Visited a specialist maker of classroom equipment that sells to kindergartens through dealers. They want a deer-shaped teaching robot: a wheeled companion that talks, shows a face, turns and nods its head, and takes a child's temperature without touching. Volume is 1,000 a year.

**Use**
- Indoors on vinyl and wooden floors that are a few millimetres out of flat, always with a teacher in the room.
- At least 0.4 m/s. It must stop for a child ahead and at a stair edge.
- Four hours on a charge, at a mean draw of 50 W.
- The head turns at least 50° each way, and looks at least 10° down and 20° up.
- Screen of 8 inches or more. The temperature reading is taken between 0.8 and 1.0 m above the floor.
- One HDMI and two USB-A sockets for the classroom screen and memory sticks.

**Size**
- No more than 500 mm wide, 500 mm long and 1,250 mm high, ornaments included. No more than 20 kg.
- Two adults carry it over steps, holding it by the body.

**Children**
- With the base held, the face takes a 90 N push, ornaments on the head take a 90 N pull along their length, and whatever else sticks out of it takes 90 N downward. The crown and the base each take 200 N downward.
- It must not tip on a 10° slope, whichever way it faces.
- Gaps between the moving head and the neck stay under 5 mm or over 12 mm.
- A child will twist the head by force. Nothing may break.
- Staff can stop all motion with one press, while speech and screen stay on.

**Dealers** do the repairs with hand tools and swap whole modules.

The maker has its own assembly, machining and paint shops. Its regular suppliers cover sheet metal, castings, extrusions, plastics and rubber, printed prototypes, springs, gears, wiring and circuit boards.

## Design

**What a class does to it**

1. **Load cases.** The hardest case for the frame is 90 N on the brow, 878 mm up: 90 × (878 − 26.5) = 77 N m at the top of the chassis. For the drive it is the 10° slope: 18 kg × 9.81 × sin 10° × 0.075 m / 2 = 1.15 N m per wheel. Energy is 50 W × 4 h = 200 Wh.

**Standing and rolling in a 500 mm square**

2. **Two driven wheels ahead, two castors behind.** Three omni wheels on a 200 mm radius would also fit, but their triangle's edges lie only 100 mm from the centre. With the centre of mass about 245 mm up, that tips at 22°. The chosen wheels, 360 mm apart, and castors 243 mm behind the axle leave about 142 mm to the side edges, which gives 30°. The axle is only 68 mm ahead of the centre of mass, so a 35 mm roller under each fender's nose, 2 mm off the floor, stops a forward tip.

3. **Hinged wheel modules.** Four wheels on a rigid plate would leave a driven wheel hanging on an uneven floor. Each drive wheel therefore sits on a 4 mm steel plate, hinged near the robot's middle, that can droop about 10 mm. Two springs per module, at about 2.5 N/mm and pressed 15 mm, give 74 N at the posts and 39 N at the tyre. The tyre carries about 64 N, so the module normally rests on its upper buffers.

4. **Wheel drive.** A 12 V planetary gearmotor gives 3 N m against the 1.15 N m of the slope. At 60 rpm a 150 mm wheel runs 0.47 m/s. Two 6001 bearings carry the wheel, so the gearbox sees little but torque.

5. **Battery low between wheels and castors.** A 12.8 V, 20 Ah lithium iron phosphate pack holds 256 Wh. Its top is 130.5 mm above the floor.

**A frame under a skin**

6. **Flat steel, two uprights.** A 4 mm S355 chassis carries two 20 × 16 mm aluminium uprights up to a neck plate. The brow load bends them to about 45 MPa at the shelf's screw holes; three times that at a hole's edge, 135 MPa, is still under the 170 MPa or so at which 6063-T6 yields. A welded frame would do the same, but it would need straightening before the neck's dowels fit. Dowels and screws at each upright's ends locate this one.

7. **Shells carry little.** A crossbar and a shelf tie the chest to the uprights with six screws, so lifting by the body puts 177 N / 6 = 30 N on each if they share it evenly.

**A head that children will twist**

8. **Pan on a hollow spindle.** A motor on the neck's axis would block the cables. It stands beside the axis and drives a 21:63 gear pair, and the leads rise through a 22 mm bore. Two 6806 bearings 40 mm apart take the brow load: 90 × 303.5 / 40 = 683 N below and 773 N above, against 2.9 kN. The gearmotor's 0.6 N m becomes 1.8 N m at the head. The axis is rated at 1 N m.

9. **Tilt by worm.** The head, estimated at 2.3 kg, needs about 0.9 N m with its centre of mass an estimated 40 mm fore or aft of the axis. A planetary motor would need a brake to hold that without power; a worm holds by itself. Its 0.5 N m × 3, less about a tenth for losses, gives 1.35 N m.

10. **Slip clutches.** Each pinion is squeezed between two greased linings. One disc spring gives 2 × 0.13 × 250 N × 7.2 mm × 3 = 1.4 N m at the neck. Two discs give 2.8 N m for tilt, above the 2 N m to which its motor is limited. The worm gearmotor then takes 2.8 / 3 = 0.93 N m, against its rated 0.5 N m: its maker must confirm that, or the clutch must be made weaker. A lock nut resets either clutch.

11. **A ball in the neck.** The collar swells into a ball round the tilt axis, and a lip on the head runs 2 mm over it. The collar's foot runs 1 mm over the light ring. A bellows would close the gap too, but small fingers pick at folds.

12. **Yoke and collar.** Two bent 2.5 mm legs screw together into a box. A steel plate under their feet carries both collar halves in a groove.

**Seeing, speaking, stopping**

13. **Sensors.** Four ultrasonic probes look ahead and to the sides. Five drop sensors sit round the edge of the chassis. The front pair is 98 mm ahead of the axle, which is 0.2 s at full speed.

14. **Face and sockets.** An 8.9 inch panel sits behind 2 mm toughened glass. The thermometer sits on an arm before the brow, 888 mm up. HDMI and two USB-A sockets are at the back of the head.

15. **Stop.** The back button breaks the motor relay's hold and the wheel motors are shorted. Computer, screen and speech have their own supply branch.

16. **Leads.** Every lead has its own plug. One trunk runs from the power board through the spindle and close past the tilt axis. Clips at both ends keep twist and nod out of its plugs. Two thinner leads for the tilt drive share the bore, without clips; they must get them at both ends too.

**Making 1,000 a year**

- Shells: injection-moulded ABS, mostly 3 mm thick, with PC-ABS for the fenders. Thermoforming would give no screw bosses, and printing this many large shells is slow. Walls are drafted, ribs are 1.1 mm at the tip, and bosses are cored against sink marks.
- Fourteen sheet parts: laser-cut S355, bent where needed, with inner radii equal to the thickness. No press dies.
- Spindle, housings and axles: turned, with bearing seats and dowel holes finished to size.
- Gears: moulded acetal on hobbed brass pinions.
- Treads and horns: moulded TPU. Each horn and its whip are one piece. A 3 mm steel whip of the same 121 mm, bent sideways by 90 N at the tip, would see 90 × 121 / 2.65 = about 4,100 MPa; it would stay bent or break, and a broken steel end can cut a child. The soft whip, 6 mm thick at its tip, folds over instead. A 90 N pull along it gives 90 / 28 = 3.2 MPa, against some 30 MPa for TPU.
- Four circuit boards made to order. Motors, castors, bearings, battery, display, computer and sensors are bought.

**Putting it together**

1. Chassis, drop sensors, wheel modules, nose rollers.
2. Battery tray with castors, uprights, shelf, boards.
3. Pan unit with its clutch set, then light ring, collar plate, yoke, tilt drive, head frame and collar.
4. Computer, face with its arm, crown, horns, rear head shell.
5. Fenders, crossbar, chest, flippers, battery, back.

For service, six screws free the back with the rump, which opens the way to battery and power board. Six more free the rear head shell.

**Check against the brief**

Three changes asked for under the weak spots, the wider stance with ballast, the wheel brakes and a guard for the tail's swing, are not yet in the model below; all three hold up its release.

- Size: met, 440 × 451 × 1,106 mm over the whips.
- Mass: about 18 kg by estimate; to be weighed.
- Speed: met at the motor's rating, 0.47 m/s.
- Uneven floors: the drive wheels can droop 10 mm, but the nose rollers touch after 2 mm; grip and steering to be tested.
- Four hours: 256 Wh / 50 W = 5.1 h with a new pack; to be tested with an aged one.
- Head travel: met, 60° each way, 15° down, 25° up.
- Screen, reading height and sockets: met, with 8.9 inches, about 854 to 917 mm over the whole nod, one HDMI and two USB-A.
- 10° slope: tips at about 30° by the estimated centre of mass; to be tested.
- 90 N and 200 N loads, and lifting by the body: to be tested. The uprights are lightly stressed, but their end screws, the screws in plastic, the glued joints and the soft whips are not proven.
- Finger gaps: drawn at 1 and 2 mm; to be probed over the full travel.
- Forced head: the clutches slip by calculation, but the worm's strength at that torque is not shown; to be tested, also against the end stops.
- Stopping for a child or a stair: to be tested.
- One-press stop: not met on a slope, where it may creep; on the level provided, to be tested.
- Repair with hand tools: to be tested. The modules are screwed or clipped in, but a wheel module lies under fender, chest and shelf. Glued pieces are replaced together.

**Weak spots**

- Standing free, it tips at about 30 N on the brow. A robot this light and narrow needs the teacher's eye. Castors and rollers must stand farther out, with ballast in the base; 500 mm and 20 kg allow at most 20 × 9.81 × 250 / 878 = 56 N. How chassis and base covers make room for that is still to be worked out. The brief's 90 N push on the face is with the base held; standing free, it would still tip well below that.
- It has no ultrasonic probe at the rear and no bumper, so it may only drive forward. The motor board's software, still to be written, must refuse to back up, and run one wheel backward only to turn on the spot, slowly, since the tail, 326 mm behind the axle, swings out unseen past the sides. At a wall it has to turn so or be lifted away. A slow tail can still hit a child, so a bumper or more probes must cover its swing.
- Shorted motors slow the wheels but do not lock them, so it may creep on a slope. Each drive motor needs a brake that closes without power and holds over 20 × 9.81 × sin 10° × 0.075 × √(0.5² + (68 / 360)²) = 1.37 N m at the wheel, ballast included and the robot standing askew. It takes current, and room: the motors' inner ends are 32 mm apart, so the wheels must move outward within the 500 mm. Which brake, and how wheel modules and fenders move out for it, is still to be worked out.
- There is no battery door. To change the pack, a dealer takes off the back and the battery strap, eight screws in all.

design.py (build123d, millimetres) builds the pieces and their assembly, and ends with product, the parts list, where each made piece names the folder of its shop programs. Its other words: bodies: what moves as one, the first standing still; joins: how the copies of a body hold; joints: a tree, each at 0 in the pose drawn; stops: copies that meet at the end of a range; couples: gears, screws, belts and cables; rolls: how it runs on the floor; springs: their two ends; cables: drawn only; order: each copy with the way it comes from, and how far; show: about six seconds of the product at work; along: threaded on before the wire is fixed; limbs: a latch, tab or flap that bends as part of its piece; yearly: how many are made in a year; spec: the ratings, loads, sizes and flows of such a product; drives: what moves each axis. Part 1 of 5:

FILE: design.py
"""Deer-shaped kindergarten teaching robot: two driven wheels, two castors, two anti-tip rollers, and a head that pans and nods.

In the robot's own frame X points forward, Y left and Z up, from the floor under the neck.
Shells and frame plates are drawn from that origin, the small pieces about their own axes.
In the room it faces +Y.
"""

import math
from bisect import bisect
from functools import cache
from itertools import accumulate

from build123d import *
from build123d.topology import SkipClean


# ---- Axes
SIDES = (1, -1)  # left, right
AXLE_X, WHEEL_D, WHEEL_W, TRACK = 48, 150, 35, 360
AXLE_Z = WHEEL_D / 2
CASTOR_X, CASTOR_Y, CASTOR_H, CASTOR_D, CASTOR_TRAIL = -195, 100, 48, 40, 18
ROLLER_X, ROLLER_Y, ROLLER_D, ROLLER_W, ROLLER_PIN = 146, 133, 35, 16, (6, 40)  # under each nose, 2 off the floor, against tipping forward
RING_Z, RING_H, NECK_D = 598, 12, 124
TILT_Z = 712
PAN_RANGE, TILT_RANGE = (-60, 60), (-15, 25)

# ---- Mouldings
WALL, THIN_WALL, RIB = 3, 2, 1.1  # a rib grows by its draft to about 0.6 of the wall
DRAFT, SHUT_OFF_DRAFT = 0.75, 4  # degrees, on ribs, bosses and pins, and where a cavity shuts on its core
CORNER, THIN_CORNER = WALL / 2, THIN_WALL / 2  # the radius inside a corner between two walls
SEAM, LAP, PLAY = 0.2, 3, 0.3  # gap in a seam, overlap behind it, gap round a fitting
RING_GAP, BASE_GAP = 1.5, 0.8  # over and under the body shells: room for their shrinkage and for warmth
BOSS_D, PILOT_D, PILOT_DEPTH, CLEAR_D, POCKET_D = 5.6, 2.3, 23, 3.4, 6.2  # for 2.9 thread-forming screws; no core pin is longer than that depth
POCKET_TUBE, POCKET_FLOOR = POCKET_D + 3.6, 3  # the tube round a shell screw's pocket, and the floor under its head

# ---- Base covers. Fender rows: height, tail, nose, inner side, outer side, place of the widest section
FLOOR_GAP, SKIRT_Z = 20, 48
FENDER = [(0, -257, 174, 83, 221, 90), (19, -253, 173, 84, 220, 90), (36, -247, 172, 85, 219, 90), (50, -234, 171, 85.5, 218, 88),
          (66, -211, 170, 86.5, 217.5, 85), (90, -169, 167, 88, 216.5, 77), (130, -110, 151, 94, 214, 64), (165, -58, 116, 109, 207, 45),
          (182, -33, 86, 125, 197, 28), (191, -18, 54, 141, 184, 12), (195, -9, 15, 156, 172, 2)]
FENDER_FULLNESS = (2.7, 3.4)  # of the nose and of the tail: 2 is an ellipse
FENDER_SWEEP = (90, 2100)  # behind this x the fender curves inward by the square of the distance over this length
SKIRT = [(131, 0), (130, 30), (127, 56), (126, 72), (130, 84), (139, 94), (141, 112), (60, 135), (-150, 120), (-228, 90), (-242, 55), (-246, 25),
         (-247, 0)]  # in front it sweeps in a hollow blend into each fender
DECK_OPENING = [(97, -10), (97, 75), (88, 97), (58, 126), (-110, 126), (-196, 98), (-222, 42), (-222, -10)]
BASE_SCREWS, BASE_TIES = [(116, 20), (108, 62), (-160, 160), (-232, 28)], (0, 0, 90, 180)  # and the ways to the wall
NOSE_RIB = (158, 150)  # stands on the chassis, and takes a foot on the fender
LAMP_AT, LAMP_SLOPE, LAMP_LENGTH, LAMP_WIDTH, LAMP_SUNK = (103, 161, 172), 37, 64, 26, 4.5

# ---- Body. Rows: height, chest, back, half width, fullness of the chest and of the back
BODY = [(SKIRT_Z + BASE_GAP, 127, 250, 172, 2, 2.2), (80, 128, 259, 176, 2, 2.15), (120, 127, 257, 177, 1.95, 2.1), (170, 125, 236, 171, 1.9, 1.95),
        (230, 124, 191, 153, 1.9, 1.85), (290, 122, 142, 129, 1.9, 1.85), (350, 116, 101, 104, 1.9, 1.85), (410, 106, 72, 86, 1.9, 1.9),
        (470, 93, 60, 75, 1.9, 1.95), (535, 78, 59, 67, 1.95, 2), (RING_Z - RING_GAP, 63, 62, 62.5, 2, 2)]
RUMP_X = -88  # the seam between back shell and rump
FLARE = [(SKIRT_Z + BASE_GAP, 12, 6), (70, 15, 7), (95, 18, 8), (120, 19, 8), (140, 18, 7), (156, 15, 5), (168, 11, 3), (177, 6, 1)]  # height, run on the chest, and on the fender
FLARE_LIP = 1.3
BODY_SCREWS = [(5, 54, 572), (16, 76, 404), (8, 151, 204)]  # x is where the back's tube meets the chest's short boss
BODY_RIBS, HOOP_DEEP, BODY_MOUNTS = (455, 251), 14, [(147.5, 217), (143, 231)]  # the mounts take the crossbar's screws
BULKHEAD_WINDOW = [(150, 40), (150, 120), (123, 195), (90, 260), (56, 300), (36, 314)]
RUMP_SCREWS = [(134, 195), (71, 298)]
FLIPPER_AT, FLIPPER_SLOPE = (116, 322), 22
FLIPPER_SUNK, FLIPPER_WALL, FLIPPER_RIBS, FLIPPER_RIB_X = 20, 2.5, (28, -26), 38
HOOD, PADDLE, HOOD_END = (53, 97, -8, -35), (48, 66, -18, -36), -6  # radius, half length, centre along and across the flank
TAIL_X, TAIL_Z, TAIL_R, TAIL_HALF = -216, 98, 62, 95
TAIL_LAND, TAIL_TRIM, TAIL_DRAFT = 1, 0.3, 5  # the blunt edge on the rump: its least height, how far it stands back from the curve, degrees
TAIL_SCREWS, TAIL_SEAT_X = [(0, 92), (0, 135)], -246
CHARGE_Z, CHARGE_X, RUMP_GATE = 64, -268, (-259.4, 0, 81)
SONAR_D, CHEST_SONARS, SIDE_SONAR = 16, [(73, 561), (124.5, 235)], (65.5, 557)
SONAR_DEEP, SONAR_GRIP, SONAR_LEAD_D = 11, 0.4, 10
KEY_AT, KEY_SLOPE, KEY_DISH, KEY_BEZEL, KEY_SIZE = (78, 0, 497), 13, 46, 45, 34
BEZEL_FLOOR, BEZEL_LIFT, BEZEL_CORNER = 1.5, 0.6, 0.8  # the frame stands over the dish's rounded corner
KEY_RIM, KEY_RIM_H = 3.5, 10  # the raised frame round the key: its width, and its height over the dish's floor
STOP_Z, STOP_X, STOP_SLOPE, STOP_SIZE, STOP_RISE, STOP_FLOOR_X = 351, -100, 0.66, (20, 15), 13, -72
SPEAKERS, SPEAKER_EARS = [(92, 372), (100, 303)], 33  # seat and height
GRILLE_RINGS, GRILLE_HOLE, GRILLE_FINE = [(0, 1), (6, 6), (12, 12), (18, 16), (24, 20)], 2.4, 1.5
GRILLE_PITCH, GRILLE_BORDER = 6, 30  # of the fine holes, and the radius of their field

# ---- Neck
COLLAR_Z = RING_Z + RING_H + 1.3
RING_BORE, DUST_LIP = 116.5, 2.8  # the ring reaches into the collar
BOWL_R, BOWL_RIM = 89, 84  # the ball that closes the nodding joint, and its rim in degrees from below
BOWL_RISE, BOWL_NAPE = {1: 15, -1: 7.5}, (99.3, 81)  # its rim rises in front and behind, where it bulges, so that no finger gets under the head
COLLAR_SCREWS, COLLAR_GATE = [(2, 53, 624)], (88.8, 699.5)  # the gate's pad lies under the rim, inside the head
COLLAR_PLATE_R, COLLAR_FLAT, COLLAR_WINDOW = 58.9, 43, 24  # the plate that carries the collar: radius, half width over its flats, windows
GROOVE_R, GROOVE_RIB, GROOVE_PLAY = 54.5, 1.6, 0.05  # the two ribs in the collar that hold its rim
RING_POST_R, RING_POSTS = 53.5, (0, 125, 235)
NECK_OPENING = (89.5, 100.3, 69)  # in the head: front, rear, half width; at the ends of the tilt a 12 mm finger has room at throat and nape
LIP_GAP, LIP_T, LIP_REACH, LIP_RISE = 2, 1.8, {1: 52, -1: 67}, 1.5  # the opening's lip: over the ball, thick, half width, set up

# ---- Head. Rows: x, half width, chin, top, lean
HEAD_MID, HEAD_FULLNESS = 785, (2.2, 2.35)
BACK_X, FACE_X, FACE_LEAN = -104, 83, 0.23
HEAD_REAR = [(4, 174.2, 642.8, 906.7, 0), (-20, 172.5, 644.5, 905.5, 0), (-42, 166, 649, 901, 0), (-66, 153, 657, 892, 0), (-88, 137, 669, 879, 0),
             (-98, 129, 677, 871, 0), (-102.5, 123, 683, 865, 0), (BACK_X, 116, 690, 858, 0)]
HEAD_FRONT = [(-4, 174.2, 642.8, 906.7, 0), (20, 172.5, 646, 905.5, 0.03), (45, 165, 659, 903, 0.12), (65, 154, 674, 899, 0.19),
              (78, 145, 686, 895, 0.225), (FACE_X, 139, 692, 891, FACE_LEAN)]
FACE_RIM, GLASS_T = 4, 2
GLASS_BEAD = (2.5, 9, 0.6)  # the groove for the glass's elastic glue: its edges from the rim, and its depth
SCREEN_Z, DISPLAY = 789, (203, 134, 5)
BROW_Z, BROW, BROW_RISE, LENS_Y, LENS_D = 878, (100, 33), 4, 18, 11
CAMERA_SEAT_X, CAMERA_EARS = 50, 36
HEAD_SCREWS = [(7, 56, 893), (25, 157, 743), (17, 92, 669)]
HEAD_GATE_Z, HEAD_GATE_GAP = 783, 16  # where the head is widest the lap has a gap, so that each shell's gate feeds its full wall
CARRIER_X, CARRIER_SCREWS = 45.5, [(113, 765), (113, 832)]
CROWN = [(884, 47, 65, 53), (896, 44, 59, 49), (908, 41, 49, 46), (911.5, 39.5, 45.5, 44), (913.3, 36, 42, 40), (914, 26, 32, 30)]  # height, front, rear, half width
CROWN_WALL, CROWN_RIBS, CROWN_RIB_X = 2.5, (-25, 25), {1: 34, -1: 50}
MIC_R, MIC_SCREW_Y, MIC_Z, MIC_CAPSULE = 23, 14, 901, (6, 6)
MIC_BOOT = (8.4, 2.5, 11.3)  # outside, sound duct, free height: the cap presses it down by 0.8
HORN_AT, HORN_SLOPE, HORN_TOP, HORN_WALL = (88, 893), 17, 985, 3
HORN = [(-10, 25, 33, 0), (0, 21.5, 27, 0), (11, 19.5, 21, 1), (26, 17.5, 16, 2.4), (50, 15, 12, 4.4), (85, 12.5, 9.5, 6.2),
        (100, 8.5, 6.5, 7)]  # along, half depth, half width, lean
HORN_TAB, HORN_SCREWS = (22.2, 25.4, 12, 21), (6.5, 15)  # inner and outer face, half width, depth; half pitch, depth
HORN_RIBS, HORN_RIB_X, HORN_NOTCH = (-16, 16), 19, (20, 3.5)  # the foot is bevelled from so far inward up to that depth, clear of a screw
WHIP_X, WHIP_Y, WHIP_FOOT, WHIP_LENGTH = 7, 113, 25, 121
HORN_CREST = 13  # the flat round the whip; from it the horn's shoulders fall at 45 degrees
HORN_TIP, WHIP_D = 5, (9, 7, 6)  # the solid end; the whip's diameters at the horn, over its foot and at its tip
FOOT_AT, FOOT_SLOPE, FOOT_D, FOOT_H = (143, 860.5), 44, 53, 10
BOOM_Z, BOOM_RISE, BOOM_ROOT_D, BOOM_D = 870, 0.165, 25, 33
BOOM_PATH = [(-2, -153.5), (35, -153), (70, -138), (90, -106), (94, -72), (94, -54)]
BOOM_SCREWS, BOOM_WIRE, BOOM_PAD = [(11, -15), (11, 15)], (9, 0), 6.5
THERMOMETER_AT, THERMOMETER_D = (111, -60), 22
PLUG_AT, PLUG_SLOPE, PLUG_SIZE, PLUG_RISE = (-76, 0, 886), 30, (22, 32), 3.5
PLUG_PEGS, PLUG_SEAT = [(0, BOSS_D), (10, 3)], 3.4  # the screw's boss and a peg: place down the slope, diameter
PANEL_Y, PANEL_Z, PANEL_SEAT_X = 66, (696, 787), -94
PANEL_SCREWS, SOCKET_SCREWS = [(75, 718), (75, 775)], (28, 775)  # the last pair takes the push of a plug
VENTS, VENT_PITCH, VENT_W, VENT_Z = 19, 6, 2.8, (721, 750)
USB_Y, USB_Z, VIDEO_Z, FLAP_ROOT_Z, FLAP_T, FLAP_STRAP = 37, 764, 772, 746, 2.4, 9
FLAP_SLOT, FLAP_PIN = 7, (2, 8)
SHIELD = [(0, -19), (10, -17), (18, -9), (21, 2), (21, 13)]  # half outline of the video socket's recess and flap
BAR_Z, BAR_R, BAR_OUT, BAR_GROOVE = 707, 10, 13, (55, 1, 0.5)  # the groove near each end: place, width, depth

PLATE, SHEET = 2.5, 1.5  # steel sheet; each is bent to an inner radius of its thickness
BEND, SHEET_BEND = 2 * PLATE, 2 * SHEET  # from the outer corner to the flat
CLEAR, PITCH = {3: 3.4, 4: 4.5, 5: 5.5}, {3: 0.5, 4: 0.7, 5: 0.8}  # metric screws: their holes and threads
SEAT, JOURNAL, PIN_FIT = 0.02, 0.01, 0.02  # interference of a bearing in its housing (N7, halved for the 688) or on its shaft (k5), and of a dowel
SLIDE_FIT = 0.02  # play of each bearing's other ring, so that nothing is pressed through the balls; and of a dowel in the piece that it locates
FRAME_DOWEL, BLOCK_DOWEL = (3, 10), (4, 10)
BLOCK_DIAMOND, HOUSING_DIAMOND = (4, 5, 3), (3, 8, 2)  # stepped diamond pins: shank, its length, head; the plate over the step keeps each in its blind seat
DIAMOND_UNDER, DIAMOND_FLANK = 0.03, 30  # a diamond pin's head: under its nominal size, and the angle of its flanks; it takes up 0.1 of pitch each way
CLINCH = {3: (4.2, 6.3, 1.5), 4: (5.4, 7.9, 2)}  # self-clinching nuts: shank, body, height
CHASSIS_Z, CHASSIS_T = 22.5, 4  # thick enough to hold the uprights by their ends against 90 N on the head
CHASSIS_TOP, CHASSIS_CHAMFER = CHASSIS_Z + CHASSIS_T, 0.4
ROLLER_NOTCH = ROLLER_X - ROLLER_D / 2 - 2, ROLLER_Y - ROLLER_W / 2 - 0.3, ROLLER_Y + ROLLER_W / 2 + 0.3  # its end and its sides
CHASSIS = [(123, 30), (118, 72), (114, 100, 10), (152, 108, 6), (162, ROLLER_NOTCH[1], 2), (ROLLER_NOTCH[0], ROLLER_NOTCH[1], 2), (ROLLER_NOTCH[0], ROLLER_NOTCH[2], 2),
           (166, ROLLER_NOTCH[2], 2), (165, 175, 20), (152, 200, 6), (132, 200, 6), (116, 157, 5), (-36, 157, 5), (-36, 202, 8), (-110, 189), (-190, 163),
           (-211, 153, 3), (-211, 100), (-232, 56), (-240, 30)]
CASTOR_ROOM, CASTOR_PLATE, CASTOR_HOLES, CASTOR_W = 82, 38, 30, 16
DROP_SENSORS = [(146, 184, 0), (146, -184, 0), (-196, 149.5, -75), (-196, -149.5, 75), (-226, 0, 0)]
DROP_SIZE, DROP_SCREW, DROP_LENS, DROP_WINDOW = (10, 24, 10), 8.5, 7, 8
BATTERY, BATTERY_X, PAD = (167, 181, 77), -106, 3  # LiFePO4 block of 20 Ah, on its side
TRAY_TOP, TRAY_Y, TRAY_LEGS, TRAY_FOOT_Y, TRAY_SCREW_X = CASTOR_H + PLATE, 116, (-146, -30), 131, (-134, -42)
BATTERY_TOP, STRAP_W, STRAP_SCREW_Y = TRAY_TOP + PAD + BATTERY[2], 40, 101
UPRIGHT, UPRIGHT_WEB, UPRIGHT_FLANGE, UPRIGHT_X, UPRIGHT_Y = (20, 16), 8, 4, -8, 39
UPRIGHT_DOWEL = 6.5  # before its screw, at each end
UPRIGHT_FRONT, UPRIGHT_REAR = UPRIGHT_X + UPRIGHT[0] / 2, UPRIGHT_X - UPRIGHT[0] / 2
SHELF_Z, SHELF_FRONT, SHELF_SCREW_Z, SHELF_FOOT, CHEST_SCREWS = 128, 92, 143, (104, 22), (59, 112)
CROSSBAR_Z, CROSSBAR = 225.5, (154, 146, 28)  # half length below and above, and height
CLIP_Z, TRUNK_D, CLIP_ARM, CLIP_BAND = 328, 6, 11, 1.2  # the P-clips that hold the two rising cables
NECK_PLATE_Z, NECK_PLATE_D = 578, 114
NECK_PLATE_TOP = NECK_PLATE_Z + PLATE

# ---- Wheel modules, about the middle of the axle line
HINGE_Y, HINGE_Z, HINGE_D, EAR_X = 22, 51, 6, 28
FORK_X = EAR_X + 1.4  # inner face of the hinge bracket: a bush's flange and its play
HINGE_SCREWS = [(side * 15, y) for side in SIDES for y in (-22, 22)]
SWING_Z, SWING_T, MOTOR_Y, POST_X, POST_Y = 35, 4, 126.5, 29, 105  # the plate bears 700 N on its wheel
BUFFER, SPRING = (8, 14, 5), (1.6, 18, 6, 47, 32)  # bore, outside, height; wire, outside, coils, free and fitted length
BUMPON, BUMPON_X, STUD = (10, 8.4, 3), 12, (5, 15)  # the lower buffer: foot, top, height; the posts' clinch studs
SWING_TOP = SWING_Z + SWING_T
SWING_DROP = math.degrees(math.asin((SWING_Z - CHASSIS_TOP - BUMPON[2]) / (POST_Y + BUMPON[1] / 2 - HINGE_Y)))
DRIVE_MOTOR = dict(d=36, gear=39.5, can=57, encoder=14, shaft=8, flat=7, cut=15, out=20, boss=22, rise=2.5, circle=28, deep=7)
BLOCK_Y, BLOCK_CIRCLE, BLOCK_FLANGE = MOTOR_Y + SWING_T, 48, 8
WHEEL_BEARING, WHEEL_BEARINGS_Y = (12, 28, 8, 17.1), (153, 171)  # 6001: bore, outside, width, inner ring
HUB_Y, HUB_END, RIM_D, CROSS_PIN_Y = WHEEL_BEARINGS_Y[1] + WHEEL_BEARING[2], 200, 136, 183
HUB_BORE, HUB_GRIP = 11.5, 0.09  # reamed, and tight on the axle
SET_SCREW, SET_SCREW_Y = (5, 6), 142.5  # in the axle, on the flat of the motor's shaft

# ---- Neck drives
MODULE, BACKLASH, PINION_TEETH, GEAR_TEETH = 1, 0.1, 21, 63
CENTRES, RATIO = MODULE * (PINION_TEETH + GEAR_TEETH) / 2, GEAR_TEETH / PINION_TEETH
GEAR_W, GEAR_BORE, GEAR_SPIGOT, GEAR_CIRCLE, YOKE_CIRCLE = 8, 34, 33.7, 46, 44
GEAR_TURN = 4 * 360 / GEAR_TEETH  # sets the pan gear's screws between the yoke's
CLUTCH_Z, CLUTCH_FLANGE, PINION_W, CLUTCH_D, CLUTCH_FLATS = 4.5, 5.5, 10, 10, 8.5  # heights are from the motor's face
LINING, KEYED_WASHER, LOCK_NUT = (10.2, 18, 1), (21, 1.5), (16, 8.4, 11.4)  # the linings lie inside the pinion's root circle; the nut: flats, thread, height
DISC_T, DISC_H = 0.5, 0.7  # a disc spring at 250 N; on two greased faces, friction 0.13, the neck slips at 1.4 N m, and the head, on two discs, at 2.8 N m
PINION_Z = CLUTCH_Z + CLUTCH_FLANGE + LINING[2]
WASHER_Z = PINION_Z + PINION_W + LINING[2]
GEAR_Z = PINION_Z + 0.5  # the keyed washers run 2.5 clear of the gear
PAN_MOTOR, PAN_AZIMUTH = dict(d=28, gear=33, can=38, encoder=0, shaft=6, flat=5.5, cut=11, out=14, boss=16, rise=2, circle=22, deep=5), 40
PAN_BEARING, PAN_SPAN, HOUSING_D, HOUSING_CIRCLE, SPINDLE_BORE = (30, 42, 7, 34.2), 40, 55, 49, 22  # 6806
HOUSING_Z = NECK_PLATE_Z - PAN_SPAN - PAN_BEARING[2]
SPINDLE_Z, TABLE_Z, TABLE_TOP, TABLE_D, SPIGOT_D = HOUSING_Z - 9, NECK_PLATE_Z + GEAR_Z + GEAR_W, 618, 56, 26
PAN_PIN_Z, YOKE_Z = TABLE_Z + 4, TABLE_TOP + PLATE
YOKE_Y, YOKE_X, TILT_MOTOR_Z = 28, 21.5, TILT_Z - CENTRES
YOKE_BOX, YOKE_LAP, YOKE_TIES = (634, 692), 8, (642, 684)  # the legs' flanges: from, to; how far each passes the middle; heights of their screws
WORM_BOX, WORM_END, WORM_CAN, WORM_HOLES = (46, 32, 25), 14.5, (24.4, 31), [(x, y) for x in (8, -25) for y in (-9, 9)]
TILT_BEARING, CUP_Y, CUP_SCREW, CUP_SPIGOT = (8, 16, 5, 10.6), YOKE_Y + PLATE, 12.5, 15  # 688
CUP_H, CHEEK_Y, CHEEK_X = 7.5, YOKE_Y + GEAR_Z + GEAR_W, 29.5
TILT_STOP_R, TILT_STOP_D, TILT_STOP_PIN, TILT_STOP_FOOT, OVERRUN = 37, 11, 7.4, 14, 2
STOP_RUBBER, STOP_POST, PAN_PIN = (7, TILT_STOP_D, 8), (5.3, 10, 26), (5, 20)  # bore, outside, length; the dowel's diameter and length
ENCODER_SCREW, ENCODER_GAP, MAGNET, MAGNET_SUNK = 14, 8, (6, 4), 1
ENCODER_HOLES = [(0, side * ENCODER_SCREW) for side in SIDES]
BRIDGE_Z, FRAME_SCREWS, CARRIER_FLANGE = 748, [(34, 768), (34, 828)], 14
BRIDGE_HOLE, LEAD_HOLE = (-4, -13), (-46, 0)  # for the head's cables and the light strip's leads
BRIDGE_GROMMET, LEAD_GROMMET = (19, 25, 31, 2), (5, 8, 11, 1.5)  # bore, hole, flange and its thickness
HEAD_CLIP_AT, CLIP_STANDOFF = (-18, 12), (4, 7.1, 10)  # the P-clip that holds the trunk before the computer's plug; its standoff: thread, shank, length

# ---- Electrics
BOARD_T, BOARD_POST, SHELF_POST = 1.6, 6, 8
MOTOR_BOARD, NECK_BOARD, POWER_BOARD, ENCODER_BOARD, BOARD_EDGE, BOARD_RADIUS = (120, 72), (88, 70), (130, 96), (26, 36), 5, 3
MOTOR_PLUGS = {"supply": (0, 29), "left": (32, -26), "right": (-38, -26), "tail": (-8, -31), "sonars": (8, -31), "left nose": (55, -17), "right nose": (-55, -17),
               "left lamp": (55, 0), "right lamp": (-55, 0), "left flank": (55, 17), "right flank": (-55, 17)}
NECK_PLUGS = {"supply": (0, 29), "pan": (21, -3), "tilt": (-31, -3), "pan encoder": (24, -30), "tilt encoder": (-24, -30), "strip": (0, -30)}
POWER_PLUGS = {"battery": (-26, -39), "charger": (-59, -33), "wheels": (18, -39), "key": (-59, 20), "stop": (59, -8), "neck": (-21, 39), "head": (14, 39),
               "upper speaker": (59, 31), "lower speaker": (59, 20)}
ENCODER_PLUG = (8, -3)
BASE_BOARD_X, NECK_BOARD_Z, POWER_BOARD_Z = 48, 455, 213
SONAR_BOARD, SONAR_BOARD_Y, SONAR_PLUGS = (54, 30), -96, [(-15, 8), (-5, 8), (5, 8), (15, 8), (0, -8)]  # four probes and the link
TOUCH_BOARD, TOUCH_AT, AERIAL, AERIAL_Z = (30, 20, 2.5), (-60, 30), (40, 12, 0.5), 830
COMPUTER, COMPUTER_Z, COMPUTER_SCREWS, COMPUTER_GAP = (116, 88), 800, (52, 38), 10
SINK, FAN_T = (50, 15), 10
PROCESSOR, THERMAL_PAD, SINK_FOOT_D, SINK_FOOT_TAP = (24, 2), 0.8, 6, 6  # the pad as it is squeezed
SINK_FOOT_H = PROCESSOR[1] + THERMAL_PAD
BUTTON_D, BUTTON_HEAD, BUTTON_TRAVEL, PLUNGER_D, PLUNGER_H = 12, 2, 1.5, 7, 4.5
OVERTRAVEL = 0.5  # left between a pressed cap and its switch's head
LED_Z, GLUE_GAP = 166, 0.15


# ======== Tools for shapes

X, Y, Z = Vector(1, 0, 0), Vector(0, 1, 0), Vector(0, 0, 1)
ON_BASE = (Align.CENTER, Align.CENTER, Align.MIN)
SLOPE, SHUT_OFF = (math.tan(math.radians(angle)) for angle in (DRAFT, SHUT_OFF_DRAFT))
FAR = 1200


def polar(radius, degrees):
    return radius * math.cos(math.radians(degrees)), radius * math.sin(math.radians(degrees))


def both(points):
    """Each point (y, z) and its twin on the other side."""
    return [(side * y, z) for y, z in points for side in SIDES]


def pairs(points):
    """Each point (x, y, z) and its twin."""
    return [Vector(x, side * y, z) for x, y, z in points for side in SIDES]


def block(x=(-FAR, FAR), y=(-FAR, FAR), z=(-FAR, FAR)):
    low, high = (Vector(*(pick(span) for span in (x, y, z))) for pick in (min, max))
    return Solid.make_box(*(high - low), Plane(low))


def rod(d, start, way, length, draft=0):
    """A cylinder from start along way; with draft it widens on its way, or narrows."""
    plane = Plane(start, z_dir=way)
    if draft:
        return Solid.make_cone(d / 2, d / 2 + draft * SLOPE * length, length, plane)
    return Solid.make_cylinder(d / 2, length, plane)


def prism(points, way):
    return Solid.extrude(Face(Wire.make_polygon(points)), way)


def fin(plane, x, y, length):
    """A drafted rib that rises along the plane's normal from the rectangle x, y."""
    rings = [[plane.from_local_coords((u, v, h)) for u, v in ((x[0] - g, y[0] - g), (x[1] + g, y[0] - g), (x[1] + g, y[1] + g), (x[0] - g, y[1] + g))]
             for h, g in ((0, 0), (length, 0.7 * SLOPE * length))]
    return Solid.make_loft([Wire.make_polygon(ring) for ring in rings], ruled=True)


def rounded(width, depth, radius):
    frame = Wire.make_rect(width, depth)
    return frame.fillet_2d(radius, frame.vertices())


def tapered(plane, *steps):
    """A solid through rounded rectangles: (height, width, depth, corner radius) each."""
    return Solid.make_loft([plane.offset(h) * rounded(w, d, r) for h, w, d, r in steps], ruled=True)


def end_face(solid, way):
    return max(solid.faces().filter_by(GeomType.PLANE), key=lambda face: face.normal_at().dot(way))


def eased(solid, way, radius):
    """The solid, rounded all round its flat end on that side."""
    return solid.fillet(radius, end_face(solid, way).edges())


def rooted(solid, plane, radius):
    """The solid on a wall whose face is that plane, with a fillet round its foot."""
    whole = solid + below(plane)
    return whole.fillet(radius, [edge for face in whole.faces().filter_by(plane) for wire in face.inner_wires() for edge in wire.edges()])


def turned(corners, edge=0):
    """A solid of revolution about Z from corners (diameter, z), with its outer edges broken."""
    with BuildPart() as piece:
        with BuildSketch(Plane.XZ):
            Polygon(*[(d / 2, z) for d, z in broken(corners, edge)], align=None)
        revolve(axis=Axis.Z)
    return piece.part


def broken(corners, edge):
    """A lathe outline with a chamfer on each square outer corner; a third number in a corner is its own chamfer."""
    points = [complex(corner[0] / 2, corner[1]) for corner in corners]
    sense = sum((a.conjugate() * b).imag for a, b in zip(points, points[1:] + points[:1]))
    out = []
    for corner, a, p, b in zip(corners, points[-1:] + points, points, points[1:] + points[:1]):
        turn, size = (b - p) / (p - a), corner[2] if len(corner) > 2 else edge
        square = size and p.real and turn.imag * sense > 0 and abs(turn.real) < 1e-6
        out += [p + (q - p) / abs(q - p) * size for q in (a, b)] if square else [p]
    return [(2 * p.real, p.imag) for p in out]


def sleeve(bore, d, length, edge=0):
    return turned([(bore, 0), (d, 0), (d, length), (bore, length)], edge)


def spheroid(plane, radius, half):
    """An egg about the plane's y axis; its seam lies on the side of -z."""
    side = Plane(plane.origin, x_dir=plane.y_dir, z_dir=-plane.x_dir)
    arc = Edge.make_ellipse(half, radius, side, 0, 180)
    return Solid.revolve(Face(Wire([arc, Edge.make_line(arc @ 1, arc @ 0)])), 360, Axis(plane.origin, plane.y_dir))


def even(rows, count):
    """Rows at even steps, on curves that pass through the given ones and never overshoot them."""
    steps = [math.hypot(b[0] - a[0], max(abs(v - u) for u, v in zip(a[1:], b[1:]))) for a, b in zip(rows, rows[1:])]
    rates = [[(v - u) / h for u, v in zip(a, b)] for a, b, h in zip(rows, rows[1:], steps)]
    slopes = [rates[0], *([2 * p * q / (p + q) if p * q > 0 else 0 for p, q in zip(a, b)] for a, b in zip(rates, rates[1:])), rates[-1]]
    out = []
    for i in range(count):
        s, k = i * sum(steps) / (count - 1), 0
        while k < len(steps) - 1 and s > steps[k]:
            s, k = s - steps[k], k + 1
        t, h = s / steps[k], steps[k]
        out.append([(1 + 2 * t) * (1 - t) ** 2 * a + t * (1 - t) ** 2 * h * p + t * t * (3 - 2 * t) * b + t * t * (t - 1) * h * q
                    for a, b, p, q in zip(rows[k], rows[k + 1], slopes[k], slopes[k + 1])])
    return out


def arch(first, last, rise, fullness, count):
    """Points (u, v) on half an oval from (first, 0) over (0, rise) to (last, 0), closer together where it turns more."""
    fine = []
    for k in range(241):
        c, s = math.cos(math.pi * k / 240), abs(math.sin(math.pi * k / 240))
        n = fullness[c < 0]
        size = (abs(c) ** n + s ** n) ** (1 / n)
        fine.append(complex(abs(c) / size * (first if c > 0 else last), s / size * rise))
    moves = [b - a for a, b in zip(fine, fine[1:])]
    length = sum(map(abs, moves))
    turns = [abs(math.atan2((b / a).imag, (b / a).real)) for a, b in zip(moves, moves[1:])]
    run = [0, *accumulate(abs(move) / length + 0.1 * turn for move, turn in zip(moves, turns + turns[-1:]))]
    spots = [(min(bisect(run, s := run[-1] * k / count) - 1, 239), s) for k in range(count + 1)]
    return [((p := fine[i] + moves[i] * (s - run[i]) / (run[i + 1] - run[i])).real, p.imag) for i, s in spots]


def oval(first, last, rises, fullness, count=14):
    """A closed oval: two arches, the second on the other side."""
    return arch(first, last, rises[0], fullness[0], count)[:-1] + arch(first, last, rises[1], fullness[1], count)[:0:-1]


def outline(points, closed=True):
    """A smooth wire round the points; an open run is shut by a straight line."""
    if not closed:
        return Wire([Edge.make_spline(points, parameters=list(range(len(points)))), Edge.make_line(points[-1], points[0])])
    half = len(points) // 2
    ways = [(8 * (points[k + 1] - points[k - 1]) - (points[k + 2] - points[k - 2])) / 12 for k in (0, half)]
    runs = (points[:half + 1], ways), (points[half:] + points[:1], ways[::-1])
    return Wire([Edge.make_spline(run, tangents, parameters=list(range(half + 1)), scale=False) for run, tangents in runs])


def skin(rings, closed=True):
    return Solid.make_loft([outline(ring, closed) for ring in rings])


def grown(rings, by, ends, closed=True):
    """The rings moved square to their surface, outward by that much; the first and last lie flat, ends beyond where they were."""
    middles = [sum(ring, Vector()) / len(ring) for ring in rings]
    count, out = len(rings[0]), []
    for i, ring in enumerate(rings):
        before, after = rings[max(i - 1, 0)], rings[min(i + 1, len(rings) - 1)]
        near = [((k - 1) % count, (k + 1) % count) if closed else (max(k - 1, 0), min(k + 1, count - 1)) for k in range(count)]
        out.append([(ring[b] - ring[a]).cross(after[k] - before[k]).normalized() for k, (a, b) in enumerate(near)])
    centre = len(rings) // 2
    sign = math.copysign(1, sum(n.dot(p - middles[centre]) for p, n in zip(rings[centre], out[centre])))
    out = [[p + n * sign * by for p, n in zip(ring, normals)] for ring, normals in zip(rings, out)]
    for i, beyond in zip((0, -1), ends):
        axis = (rings[i][0] - middles[i]).cross(rings[i][count // 3] - middles[i]).normalized()
        axis *= math.copysign(1, axis.dot(middles[i] - middles[centre]))
        out[i] = [p + axis * (beyond - axis.dot(p - middles[i])) for p in out[i]]
    return out


def sculpted(function):
    """For shapes with lofted faces: built once, and their faces are left unmerged."""
    @cache
    def build(*args):
        was, SkipClean.clean = SkipClean.clean, False
        try:
            return function(*args)
        finally:
            SkipClean.clean = was
    return build


def put(*solids):
    add(list(solids), clean=False)


def cut(*solids):
    add(list(solids), clean=False, mode=Mode.SUBTRACT)


def keep(solid):
    add(solid, clean=False, mode=Mode.INTERSECT)


def moulded(form, hollow, beyond, *drilled):
    """A moulding: its outer form, less all that lies beyond the parting, its hollow and the holes that are drilled later."""
    with BuildPart() as piece:
        put(form)
        cut(beyond)
        cut(hollow)
        if drilled:
            cut(*[rod(d, start, way, depth) for start, way, d, depth in drilled])
    return piece.part


def flank(side, place, slope):
    """The plane that touches a shell on its seam at (y, z), leaning by slope from upright; its x runs along X."""
    return Plane((0, side * place[0], place[1]), x_dir=X, z_dir=(0, side * math.cos(math.radians(slope)), math.sin(math.radians(slope))))


def cradle(plane, offsets, depth, way, start, length):
    """Ribs from just inside a fitting's rim to the wall; the fitting sits on them, trapped by the two shells."""
    root = Plane(plane.origin + X * way * start, x_dir=plane.z_dir, z_dir=X * way)
    across = math.copysign(1, root.y_dir.dot(plane.y_dir))
    return [fin(root, (-depth, 8), (across * v - RIB / 2, across * v + RIB / 2), length) for v in offsets]


def boss(start, way, length, d=BOSS_D):
    return rod(d, start, way, length, 0.7)


def web(start, way, length, toward, reach, back=0):
    """A rib that stands a little behind a boss's face."""
    return fin(Plane(Vector(start) + way * 0.5, x_dir=toward, z_dir=way), (-back, reach), (-RIB / 2, RIB / 2), length - 1)


def tied(d, start, way, length, toward, reach=16, back=0):
    """A screw boss and the rib that ties it to the wall."""
    return [boss(start, way, length, d), web(start, way, length, toward, reach, back)]


def pilot(start, way, depth=PILOT_DEPTH):
    return rod(PILOT_D, Vector(start) - way * 0.5, way, depth + 0.5, -0.7)


def first_hit(solid, start, way):
    return solid.find_intersection_points(Axis(start, way))[0]


def cored(room, start, way):
    """A pilot hole that hollows its boss down to the wall, so that no sink shows outside."""
    wall = first_hit(room, Vector(start) + way * FAR, -way)[0]
    return pilot(start, way, min((wall - Vector(start)).length - 0.5, PILOT_DEPTH))


def pocket(joint, length):
    """The deep pocket of a shell screw that goes in from behind."""
    floor = joint - X * POCKET_FLOOR
    return [rod(POCKET_D, floor, -X, length, 0.8), rod(CLEAR_D, floor - X, X, POCKET_FLOOR + 1.5)]


def tied_tube(joint, length, toward, reach=16):
    """The tube round such a pocket, and its rib behind the seam."""
    return [boss(joint, -X, joint.X + length, POCKET_TUBE), web((-LAP, joint.Y, joint.Z), -X, length - LAP, toward, reach)]


def tube_ends(joints):
    """Where the tubes reach across the seam to the front shell's bosses."""
    return [boss(joint, -X, joint.X + LAP + 1, POCKET_TUBE) for joint in pairs(joints)]


def outward(point):
    return Y * math.copysign(1, point.Y)


def lapped(way, inset, joints=()):
    """What lies beyond a shell's seam: the front shell (way 1) keeps a tongue, the rear one gets the rebate for it, and its tubes to the joints."""
    with BuildPart() as beyond:
        put(block(x=(way * SEAM / 2, -way * FAR)))
        step = Solid.extrude(Face(inset(WALL / 2 + 0.05 + way * 0.1)).moved(Pos(-LAP, 0, 0)), X * (LAP + 1))
        (cut if way > 0 else put)(step)
        if joints:
            cut(*tube_ends(joints))
    return beyond.part


def below(plane, depth=0):
    return plane.offset(-depth) * block(z=(-FAR, 0))


def level(z):
    return Plane.XY.offset(z)


def across(x):
    """Sketches in y and z; it faces forward."""
    return Plane.YZ.offset(x)


def along(y):
    """Sketches in x and z; it faces right."""
    return Plane.XZ.offset(-y)


def about_u(corners):
    """An outline from its half, mirrored in the first axis."""
    return [*corners, *((u, -v, *rest) for u, v, *rest in corners[::-1])]


def about_v(corners):
    return [*corners, *((-u, v, *rest) for u, v, *rest in corners[::-1])]


def circle_of(radius, count, first=45):
    return [polar(radius, first + 360 * k / count) for k in range(count)]


def holes(d, places, centre=(0, 0)):
    return [(centre[0] + u, centre[1] + v, d) for u, v in places]


def plate(plane, thickness, corners, round_holes=(), windows=()):
    """A flat of sheet. Corners: u, v and perhaps a radius; holes: u, v, diameter; windows: u, v, length, width."""
    with BuildPart() as flat:
        with BuildSketch(plane) as shape:
            Polygon(*[corner[:2] for corner in corners], align=None)
            for u, v, radius in (corner for corner in corners if len(corner) > 2):
                fillet(shape.vertices().sort_by_distance((u, v, 0))[0], radius)
            for u, v, d in round_holes:
                with Locations((u, v)):
                    Circle(d / 2, mode=Mode.SUBTRACT)
            for u, v, length, width in windows:
                with Locations((u, v)):
                    RectangleRounded(length, width, min(length, width) / 4, mode=Mode.SUBTRACT)
        extrude(amount=thickness, dir=plane.z_dir)
    return flat.part


def elbow(thickness, corner, a, b, length):
    """The bend between two flats that run along a and b; its outer corner runs from there along length."""
    centre = Vector(corner) + (a + b) * 2 * thickness
    inner, outer = ([centre - way * r for way in (a, (a + b).normalized(), b)] for r in (thickness, 2 * thickness))
    rim = [Edge.make_three_point_arc(*inner), Edge.make_line(inner[2], outer[2]), Edge.make_three_point_arc(*outer[::-1]), Edge.make_line(outer[0], inner[0])]
    return Solid.extrude(Face(Wire(rim)), length)


def toothed(teeth, width):
    """A spur gear's blank with involute teeth of 20 degrees, one of them on X."""
    pitch = MODULE * teeth / 2
    base, root, tip = pitch * math.cos(math.radians(20)), pitch - 1.25 * MODULE, pitch + MODULE
    involute = lambda r: math.tan(angle := math.acos(min(base / r, 1))) - angle
    half = lambda r: math.degrees((math.pi * MODULE - 2 * BACKLASH) / (4 * pitch) + involute(pitch) - involute(r))
    radii, edges = (max(base, root), pitch, tip), []
    for k in range(teeth):
        at = lambda r, side, turn=k * 360 / teeth: Vector(polar(r, turn + side * half(r)))
        edges += [Edge.make_three_point_arc(*[at(r, side) for r in radii]) for side in SIDES]
        edges += [Edge.make_three_point_arc(at(tip, -1), at(tip, 0), at(tip, 1)), Edge.make_line(at(root, 1), at(root, -1, (k + 1) * 360 / teeth))]
        edges += [Edge.make_line(at(root, side), at(base, side)) for side in SIDES if root < base]
    return Solid.extrude(Face(Wire(edges)), Z * width)


def place(origin, z, x=None):
    return Plane(origin, x_dir=x, z_dir=z).location


# ======== The skin

BODY_ENDS = level(BODY[0][0]), level(BODY[-1][0])  # the shells are open below and above


def body_rings(way):
    """Half sections of the chest (way 1) or the back; each begins a little beyond the seam, which gives its draft."""
    past = LAP + 1
    return [[Vector(way * (x - past), y, row[0]) for y, x in arch(row[3], -row[3], row[1 + (way < 0)] + past, (row[4 + (way < 0)],) * 2, 16)]
            for row in even(BODY, 24)]


@cache
def body_outer(way):
    return skin(body_rings(way), False)


@cache
def body_room(way):
    rings = grown(body_rings(way), -WALL, (1, 1), False)
    return skin([[Vector(-way * (LAP + 1.5), p.Y, p.Z) if k in (0, len(ring) - 1) else p for k, p in enumerate(ring)] for ring in rings], False)


def body_seam(inset):
    side = [Vector(0, ring[0].Y, ring[0].Z) for ring in grown(body_rings(1), -inset, (0, 0), False)]
    other = [Vector(0, -p.Y, p.Z) for p in side]
    return Wire([Edge.make_spline(side), Edge.make_line(side[-1], other[-1]), Edge.make_spline(other[::-1]), Edge.make_line(other[0], side[0])])


def fender_rings(side):
    rings = []
    for z, tail, nose, inner, outer, widest in even(FENDER, 28):
        half = (outer - inner) / 2
        plan = [(widest + u, inner + half + v) for u, v in oval(nose - widest, tail - widest, (half, -half), (FENDER_FULLNESS,) * 2, 18)]
        rings.append([Vector(x, side * (y - max(FENDER_SWEEP[0] - x, 0) ** 2 / FENDER_SWEEP[1]), z) for x, y in plan])
    return rings


@cache
def fender(side, by=0):
    return skin(grown(fender_rings(side), by, (abs(by) / 3, by)) if by else fender_rings(side))


@cache
def skirt(by=0):
    """The low deck between the fenders."""
    plan = [Vector(x, y) for x, y in SKIRT[:-1]] + [Vector(x, -y) for x, y in SKIRT[:0:-1]]
    ways = [(plan[(k + 1) % len(plan)] - plan[k - 1]).normalized().cross(Z) for k in range(len(plan))]
    levels = (FLOOR_GAP - 2 - abs(by), by), (SKIRT_Z + by, by - 2)
    return Solid.make_loft([Wire([Edge.make_spline([p + n * out + Z * z for p, n in zip(plan, ways)], periodic=True,
                                                   parameters=[0, *accumulate((a - b).length for a, b in zip(plan, plan[1:] + plan[:1]))])]) for z,
                                                   out in levels], ruled=True)


def head_ring(x, half, chin, top, lean, inset=0):
    points = oval(half - inset, inset - half, (top - inset - HEAD_MID, chin + inset - HEAD_MID), [(n, n) for n in HEAD_FULLNESS])
    return [Vector(x - lean * v, y, HEAD_MID + v) for y, v in points]


def head_rings(way):
    return [head_ring(*row) for row in even(HEAD_FRONT if way > 0 else HEAD_REAR, 14 if way > 0 else 24)]


@cache
def head_outer(way, by=0):
    return skin(grown(head_rings(way), by, (1, by)) if by else head_rings(way))


def head_seam(inset):
    return outline(head_ring(0, *HEAD_FRONT[0][1:], inset))


def head_beyond(way):
    half, cheek = HEAD_GATE_GAP / 2 + PLAY * (way > 0), HEAD_FRONT[0][1]
    gap = block((-LAP - 1, way * SEAM / 2), (cheek - 10, cheek + 10), (HEAD_GATE_Z - half, HEAD_GATE_Z + half))
    return lapped(1, head_seam) + gap if way > 0 else lapped(-1, head_seam, HEAD_SCREWS) - gap


FACE = Plane((FACE_X, 0, HEAD_MID), x_dir=Y, z_dir=(1, 0, FACE_LEAN))
KEY = Plane(KEY_AT, x_dir=Y, z_dir=(polar(1, KEY_SLOPE)[0], 0, polar(1, KEY_SLOPE)[1]))
PLUG = Plane(PLUG_AT, x_dir=Y, z_dir=(-polar(1, PLUG_SLOPE)[1], 0, polar(1, PLUG_SLOPE)[0]))
FOOT = flank(-1, FOOT_AT, 90 - FOOT_SLOPE)
BOOM = Plane((0, 0, BOOM_Z), x_dir=(1, 0, BOOM_RISE), z_dir=(-BOOM_RISE, 0, 1))


def on_face(z):
    return FACE.shift_origin((FACE_X - FACE_LEAN * (z - HEAD_MID), 0, z))


def lamp_plane(side):
    return Plane((LAMP_AT[0], side * LAMP_AT[1], LAMP_AT[2]), x_dir=Y, z_dir=(polar(1, LAMP_SLOPE)[1], 0, polar(1, LAMP_SLOPE)[0]))


def flipper_place(side):
    """Its y runs up the flank, its z out of it."""
    plane = flank(side, FLIPPER_AT, FLIPPER_SLOPE)
    return Plane(plane.origin, x_dir=-side * X, z_dir=plane.z_dir)


def horn_place(side):
    return flank(side, HORN_AT, 90 - HORN_SLOPE)


# ======== Base covers

@sculpted
def base_cover_form(side):
    with BuildPart() as form:
        put(skirt())
        keep(below(Plane((0, -4 * side, SKIRT_Z), z_dir=(0, -side, SHUT_OFF))))  # beyond the joint, where the mould's halves shut
        put(fender(side))
    return form.part


@sculpted
def base_cover_hollow(side):
    top = 2 * FENDER[-1][0]
    with BuildPart() as hollow:
        put(skirt(-WALL))
        put(fender(side, -WALL))
        cut(*[solid for (x, y), angle in zip(BASE_SCREWS, BASE_TIES) for solid in tied(BOSS_D, (x, side * y, CHASSIS_TOP), Z, 60, polar(1, side * angle), 30)],
            fin(Plane((NOSE_RIB[0], side * NOSE_RIB[1], CHASSIS_TOP)), (0, 20), (-RIB / 2, RIB / 2), 110),
            rod(9, (LAMP_AT[0], side * LAMP_AT[1], LED_Z), Z, 20, 1))
        put(*[pilot((x, side * y, CHASSIS_TOP), Z, 18) for x, y in BASE_SCREWS], rod(5, (LAMP_AT[0], side * LAMP_AT[1], LED_Z - 0.5), Z, 4.5, -1))
        opening = [Vector(x, side * y, 10) for x, y in DECK_OPENING]
        middle = sum(opening, Vector()) / len(opening)
        put(Solid.make_loft([Wire.make_polygon(opening), Wire.make_polygon([middle + (p - middle) * 0.93 + Z * top for p in opening])], ruled=True))
        put(prism([(-FAR / 4, side * y, z) for y, z in ((-8, 12), (0.5, 12), (0, SKIRT_Z + 2), (-8, SKIRT_Z + 2))], X * FAR / 2))  # the joint with the other half
    return hollow.part


BASE_BEYOND = block(z=(-FAR, FLOOR_GAP))


def lamp_hole(side):
    """Drilled, under the lens, where the gate was."""
    top = FENDER[-1][0] + 1
    return Vector(LAMP_AT[0], side * LAMP_AT[1], top), -Z, 5 + GLUE_GAP, top - LED_Z + 0.5


@sculpted
def make_base_cover_left():
    """Fender and half the skirt."""
    return moulded(base_cover_form(1), base_cover_hollow(1), BASE_BEYOND, lamp_hole(1))


def make_base_cover_right():
    return mirror(make_base_cover_left(), Plane.XZ)


def lamp_lens_form(side):
    return spheroid(lamp_plane(side).offset(-LAMP_SUNK), LAMP_WIDTH / 2, LAMP_LENGTH / 2)


@sculpted
def lamp_lens_hollow(side):
    with BuildPart() as hollow:
        put(spheroid(lamp_plane(side).offset(-LAMP_SUNK), LAMP_WIDTH / 2 - THIN_WALL, LAMP_LENGTH / 2 - 2 * THIN_WALL))
        put(fender(side))
    return hollow.part


LAMP_GATE = 0, LAMP_LENGTH / 2 - THIN_WALL, 0.3 - LAMP_SUNK  # under the rim's upper end
LAMP_BEYOND = below(lamp_plane(1), -LAMP_GATE[2])


@sculpted
def make_lamp_lens_left():
    return moulded(lamp_lens_form(1), lamp_lens_hollow(1), LAMP_BEYOND)


def make_lamp_lens_right():
    return mirror(make_lamp_lens_left(), Plane.XZ)

# ======== Body shells

@cache
def flipper_form(by=0):
    """A hood over a paddle; y runs up the flank."""
    eggs = [spheroid(Plane((0, along, across)), radius + by, half + by) for radius, half, along, across in (HOOD, PADDLE)]
    with BuildPart() as form:
        add(eggs[0])
        split(bisect_by=Plane((0, HOOD_END - by, 0), z_dir=(0, 1, -0.1)))
        add(eggs[1])
        split(bisect_by=Plane.XY.offset(-FLIPPER_SUNK - (1 if by <= 0 else 0) - (by < 0)))
    return form.part


FLIPPER_BEYOND = below(Plane.XY, FLIPPER_SUNK)


@sculpted
def make_flipper():
    return moulded(flipper_form(), flipper_form(-FLIPPER_WALL), FLIPPER_BEYOND)


def side_sonar_place(side):
    return Plane((0, side * SIDE_SONAR[0], SIDE_SONAR[1]), x_dir=X, z_dir=side * Y)


def trapped_in_body():
    """The room that flippers and side sensors take in the seam."""
    return [*(flipper_place(side) * flipper_form(PLAY) for side in SIDES), *(side_sonar_place(side) * make_sonar(0.05) for side in SIDES)]


def hoop_rib(z, way):
    """A level crescent inside a shell. Its draft runs from its own edge, so it is as thin at every point of the wall."""
    row = min(even(BODY, 200), key=lambda row: abs(row[0] - z))
    far, half, past = row[1 + (way < 0)], row[3], LAP + 1
    edge = arch(half - 0.5, 0.5 - half, far + past - WALL, (row[4 + (way < 0)],) * 2, 24)[1:-1]

    def section(shift, side):
        height = z + side * (RIB / 2 + 0.7 * SLOPE * shift)
        arc = [Vector(way * (x - past - HOOP_DEEP + shift), y, height) for y, x in edge]
        around = [Vector(x, y, height) for x, y in ((arc[0].X, -half - 5), (way * 2 * far, -half - 5), (way * 2 * far, half + 5), (arc[0].X, half + 5))]
        return Wire([Edge.make_spline(arc), *Wire.make_polygon([arc[-1], *around, arc[0]], close=False).edges()])

    return Solid.make_loft([section(shift, side) for shift, side in ((3 * HOOP_DEEP, -1), (0, -1), (0, 1), (3 * HOOP_DEEP, 1))], ruled=True)


def flipper_cradles(way):
    return [rib for side in SIDES for rib in cradle(flipper_place(side), FLIPPER_RIBS, FLIPPER_SUNK + 5, way, FLIPPER_RIB_X, 60)]


def grille_holes():
    """Two rosettes before the speakers, in an oblong field of finer holes: (y, z, diameter)."""
    holes = [(y, z + up, GRILLE_HOLE if radius else 2) for _, z in SPEAKERS for radius, count in GRILLE_RINGS for y,
             up in (polar(radius, 90 + 360 * k / count) for k in range(count))]
    middle, outer, rows = sum(z for _, z in SPEAKERS) / 2, GRILLE_RINGS[-1][0], GRILLE_BORDER // GRILLE_PITCH
    fine = [(GRILLE_PITCH * i, middle + GRILLE_PITCH * k) for i in range(-rows, rows + 1) for k in range(-rows, rows + 1)]
    border = [(y, z + way * up) for (_, z), way in zip(SPEAKERS, SIDES) for y, up in circle_of(GRILLE_BORDER, 30, 0)[:16]]
    return holes + [(y, z, GRILLE_FINE) for y, z in fine + border  # none before a speaker's boss
                    if all(math.hypot(y, z - up) > outer + 4.5 and math.hypot(abs(y) - SPEAKER_EARS, z - up) > BOSS_D for _, up in SPEAKERS)]


def key_outline(h, by):
    """A section of the key's dish, so high over its floor; the lower wall falls away by the key's slope, so that it draws forward."""
    fall, grow = h * math.tan(math.radians(KEY_SLOPE)), by + 2 * SLOPE * h
    return KEY * rounded(KEY_DISH + 2 * grow, KEY_DISH + 2 * grow + fall, 11 + grow).moved(Pos(0, -fall / 2, h))


def key_dish(by=0):
    return eased(Solid.make_loft([key_outline(h - by, by) for h in (0, 16)], ruled=True), -KEY.z_dir, CORNER + by)


def key_rim():
    with BuildPart() as rim:
        add(Solid.make_loft([key_outline(KEY_RIM_H, KEY_RIM + 1).moved(Pos(-14, 0, 0)), key_outline(KEY_RIM_H, KEY_RIM)], ruled=True))
        fillet(rim.faces().sort_by(Axis.X)[-1].edges(), 1.5)
    return rim.part


KEY_HOLE = KEY.offset(1).origin, -KEY.z_dir, BUTTON_D + 0.2, WALL + 7
SONAR_LEAD = Vector(CHEST_SONARS[1][0] + 5, 0, CHEST_SONARS[1][1]), -X, SONAR_LEAD_D, SONAR_DEEP + 8  # the lower probe's is drilled, and takes the gate away


@cache
def flare():
    """The chest's edge sweeps forward in a hollow blend, and ends as a lip on the left fender."""
    chest, flank_, sections = body_outer(1), fender(1, BASE_GAP), []
    for z, run, reach in FLARE:
        corner = Vector(KEY_AT[0], 0, z + 0.01)
        for _ in range(12):  # from fender to chest and back, into the corner between them
            on_fender, normal = first_hit(flank_, (corner.X, 0, corner.Z), Y)
            corner = first_hit(chest, (FAR, on_fender.Y, corner.Z), -X)[0]
        foot = first_hit(chest, (FAR, corner.Y - run, corner.Z), -X)[0] - X * 0.3
        lip = Y * FLARE_LIP / normal.Y
        tip = first_hit(flank_, (corner.X + reach, 0, corner.Z), Y)[0] + lip
        corners = [Vector(p.X, p.Y, z) for p in (foot, corner + lip, tip, tip + Vector(-0.5, 5), tip + Vector(-reach - 14, 7), foot - X * 12)]
        sections.append(Wire([Edge.make_bezier(*corners[:3]), *Wire.make_polygon([*corners[2:], corners[0]], close=False).edges()]))
    return Solid.make_loft(sections)


@sculpted
def chest_shell_form():
    with BuildPart() as form:
        put(body_outer(1))
        put(flare(), flare().mirror(Plane.XZ), key_rim())
        cut(key_dish(), *[rod(SONAR_D - SONAR_GRIP, (x - SONAR_DEEP, 0, z), X, 20) for x, z in CHEST_SONARS])
        cut(rod(SONAR_LEAD_D, (CHEST_SONARS[0][0] - SONAR_DEEP - 3, 0, CHEST_SONARS[0][1]), X, 20))
    return form.part


@sculpted
def chest_shell_hollow():
    speakers = [(x, side * SPEAKER_EARS, z) for x, z in SPEAKERS for side in SIDES]
    feet = [(SHELF_FRONT, side * CHEST_SCREWS[0], CHEST_SCREWS[1]) for side in SIDES]
    mounts = [Vector(UPRIGHT_FRONT + PLATE, y, z) for y, z in both(BODY_MOUNTS)]
    joints = pairs(BODY_SCREWS)
    with BuildPart() as hollow:
        put(body_room(1))
        cut(key_dish(WALL))
        fillet(hollow.edges(Select.NEW), CORNER)
        cut(*[hoop_rib(z, 1) for z in BODY_RIBS], *flipper_cradles(1),
            *[solid for start in joints + mounts for solid in tied(BOSS_D, start, X, 50, outward(start))],
            *[boss(start, X, 40) for start in speakers], *[solid for start in feet for solid in tied(BOSS_D, start, X, 40, Z, 12, 12)],
            *[rod(SONAR_D + 3.5, (x - SONAR_DEEP - THIN_WALL, 0, z), X, 20, 1) for x, z in CHEST_SONARS])
        put(*[cored(body_room(1), start, X) for start in joints + mounts + feet], *[pilot(start, X, 10) for start in speakers])
        put(*[rod(d, (SPEAKERS[0][0], y, z), X, 40) for y, z, d in grille_holes()])
        put(*[fender(side, BASE_GAP) for side in SIDES], *trapped_in_body())
    return hollow.part


@sculpted
def make_chest_shell():
    return moulded(chest_shell_form(), chest_shell_hollow(), lapped(1, body_seam), KEY_HOLE, SONAR_LEAD)


def stop_well(x, length, by=0, draft=1):
    """An oval along X round the stop button's cap, widening toward the rear, or narrowing."""
    rims = [Wire([Edge.make_ellipse(STOP_SIZE[0] + by + grow, STOP_SIZE[1] + by + grow, Plane((x - back, 0, STOP_Z), x_dir=Y, z_dir=X))]) for back,
            grow in ((0, 0), (length, draft * SLOPE * length))]
    return Solid.make_loft(rims, ruled=True)
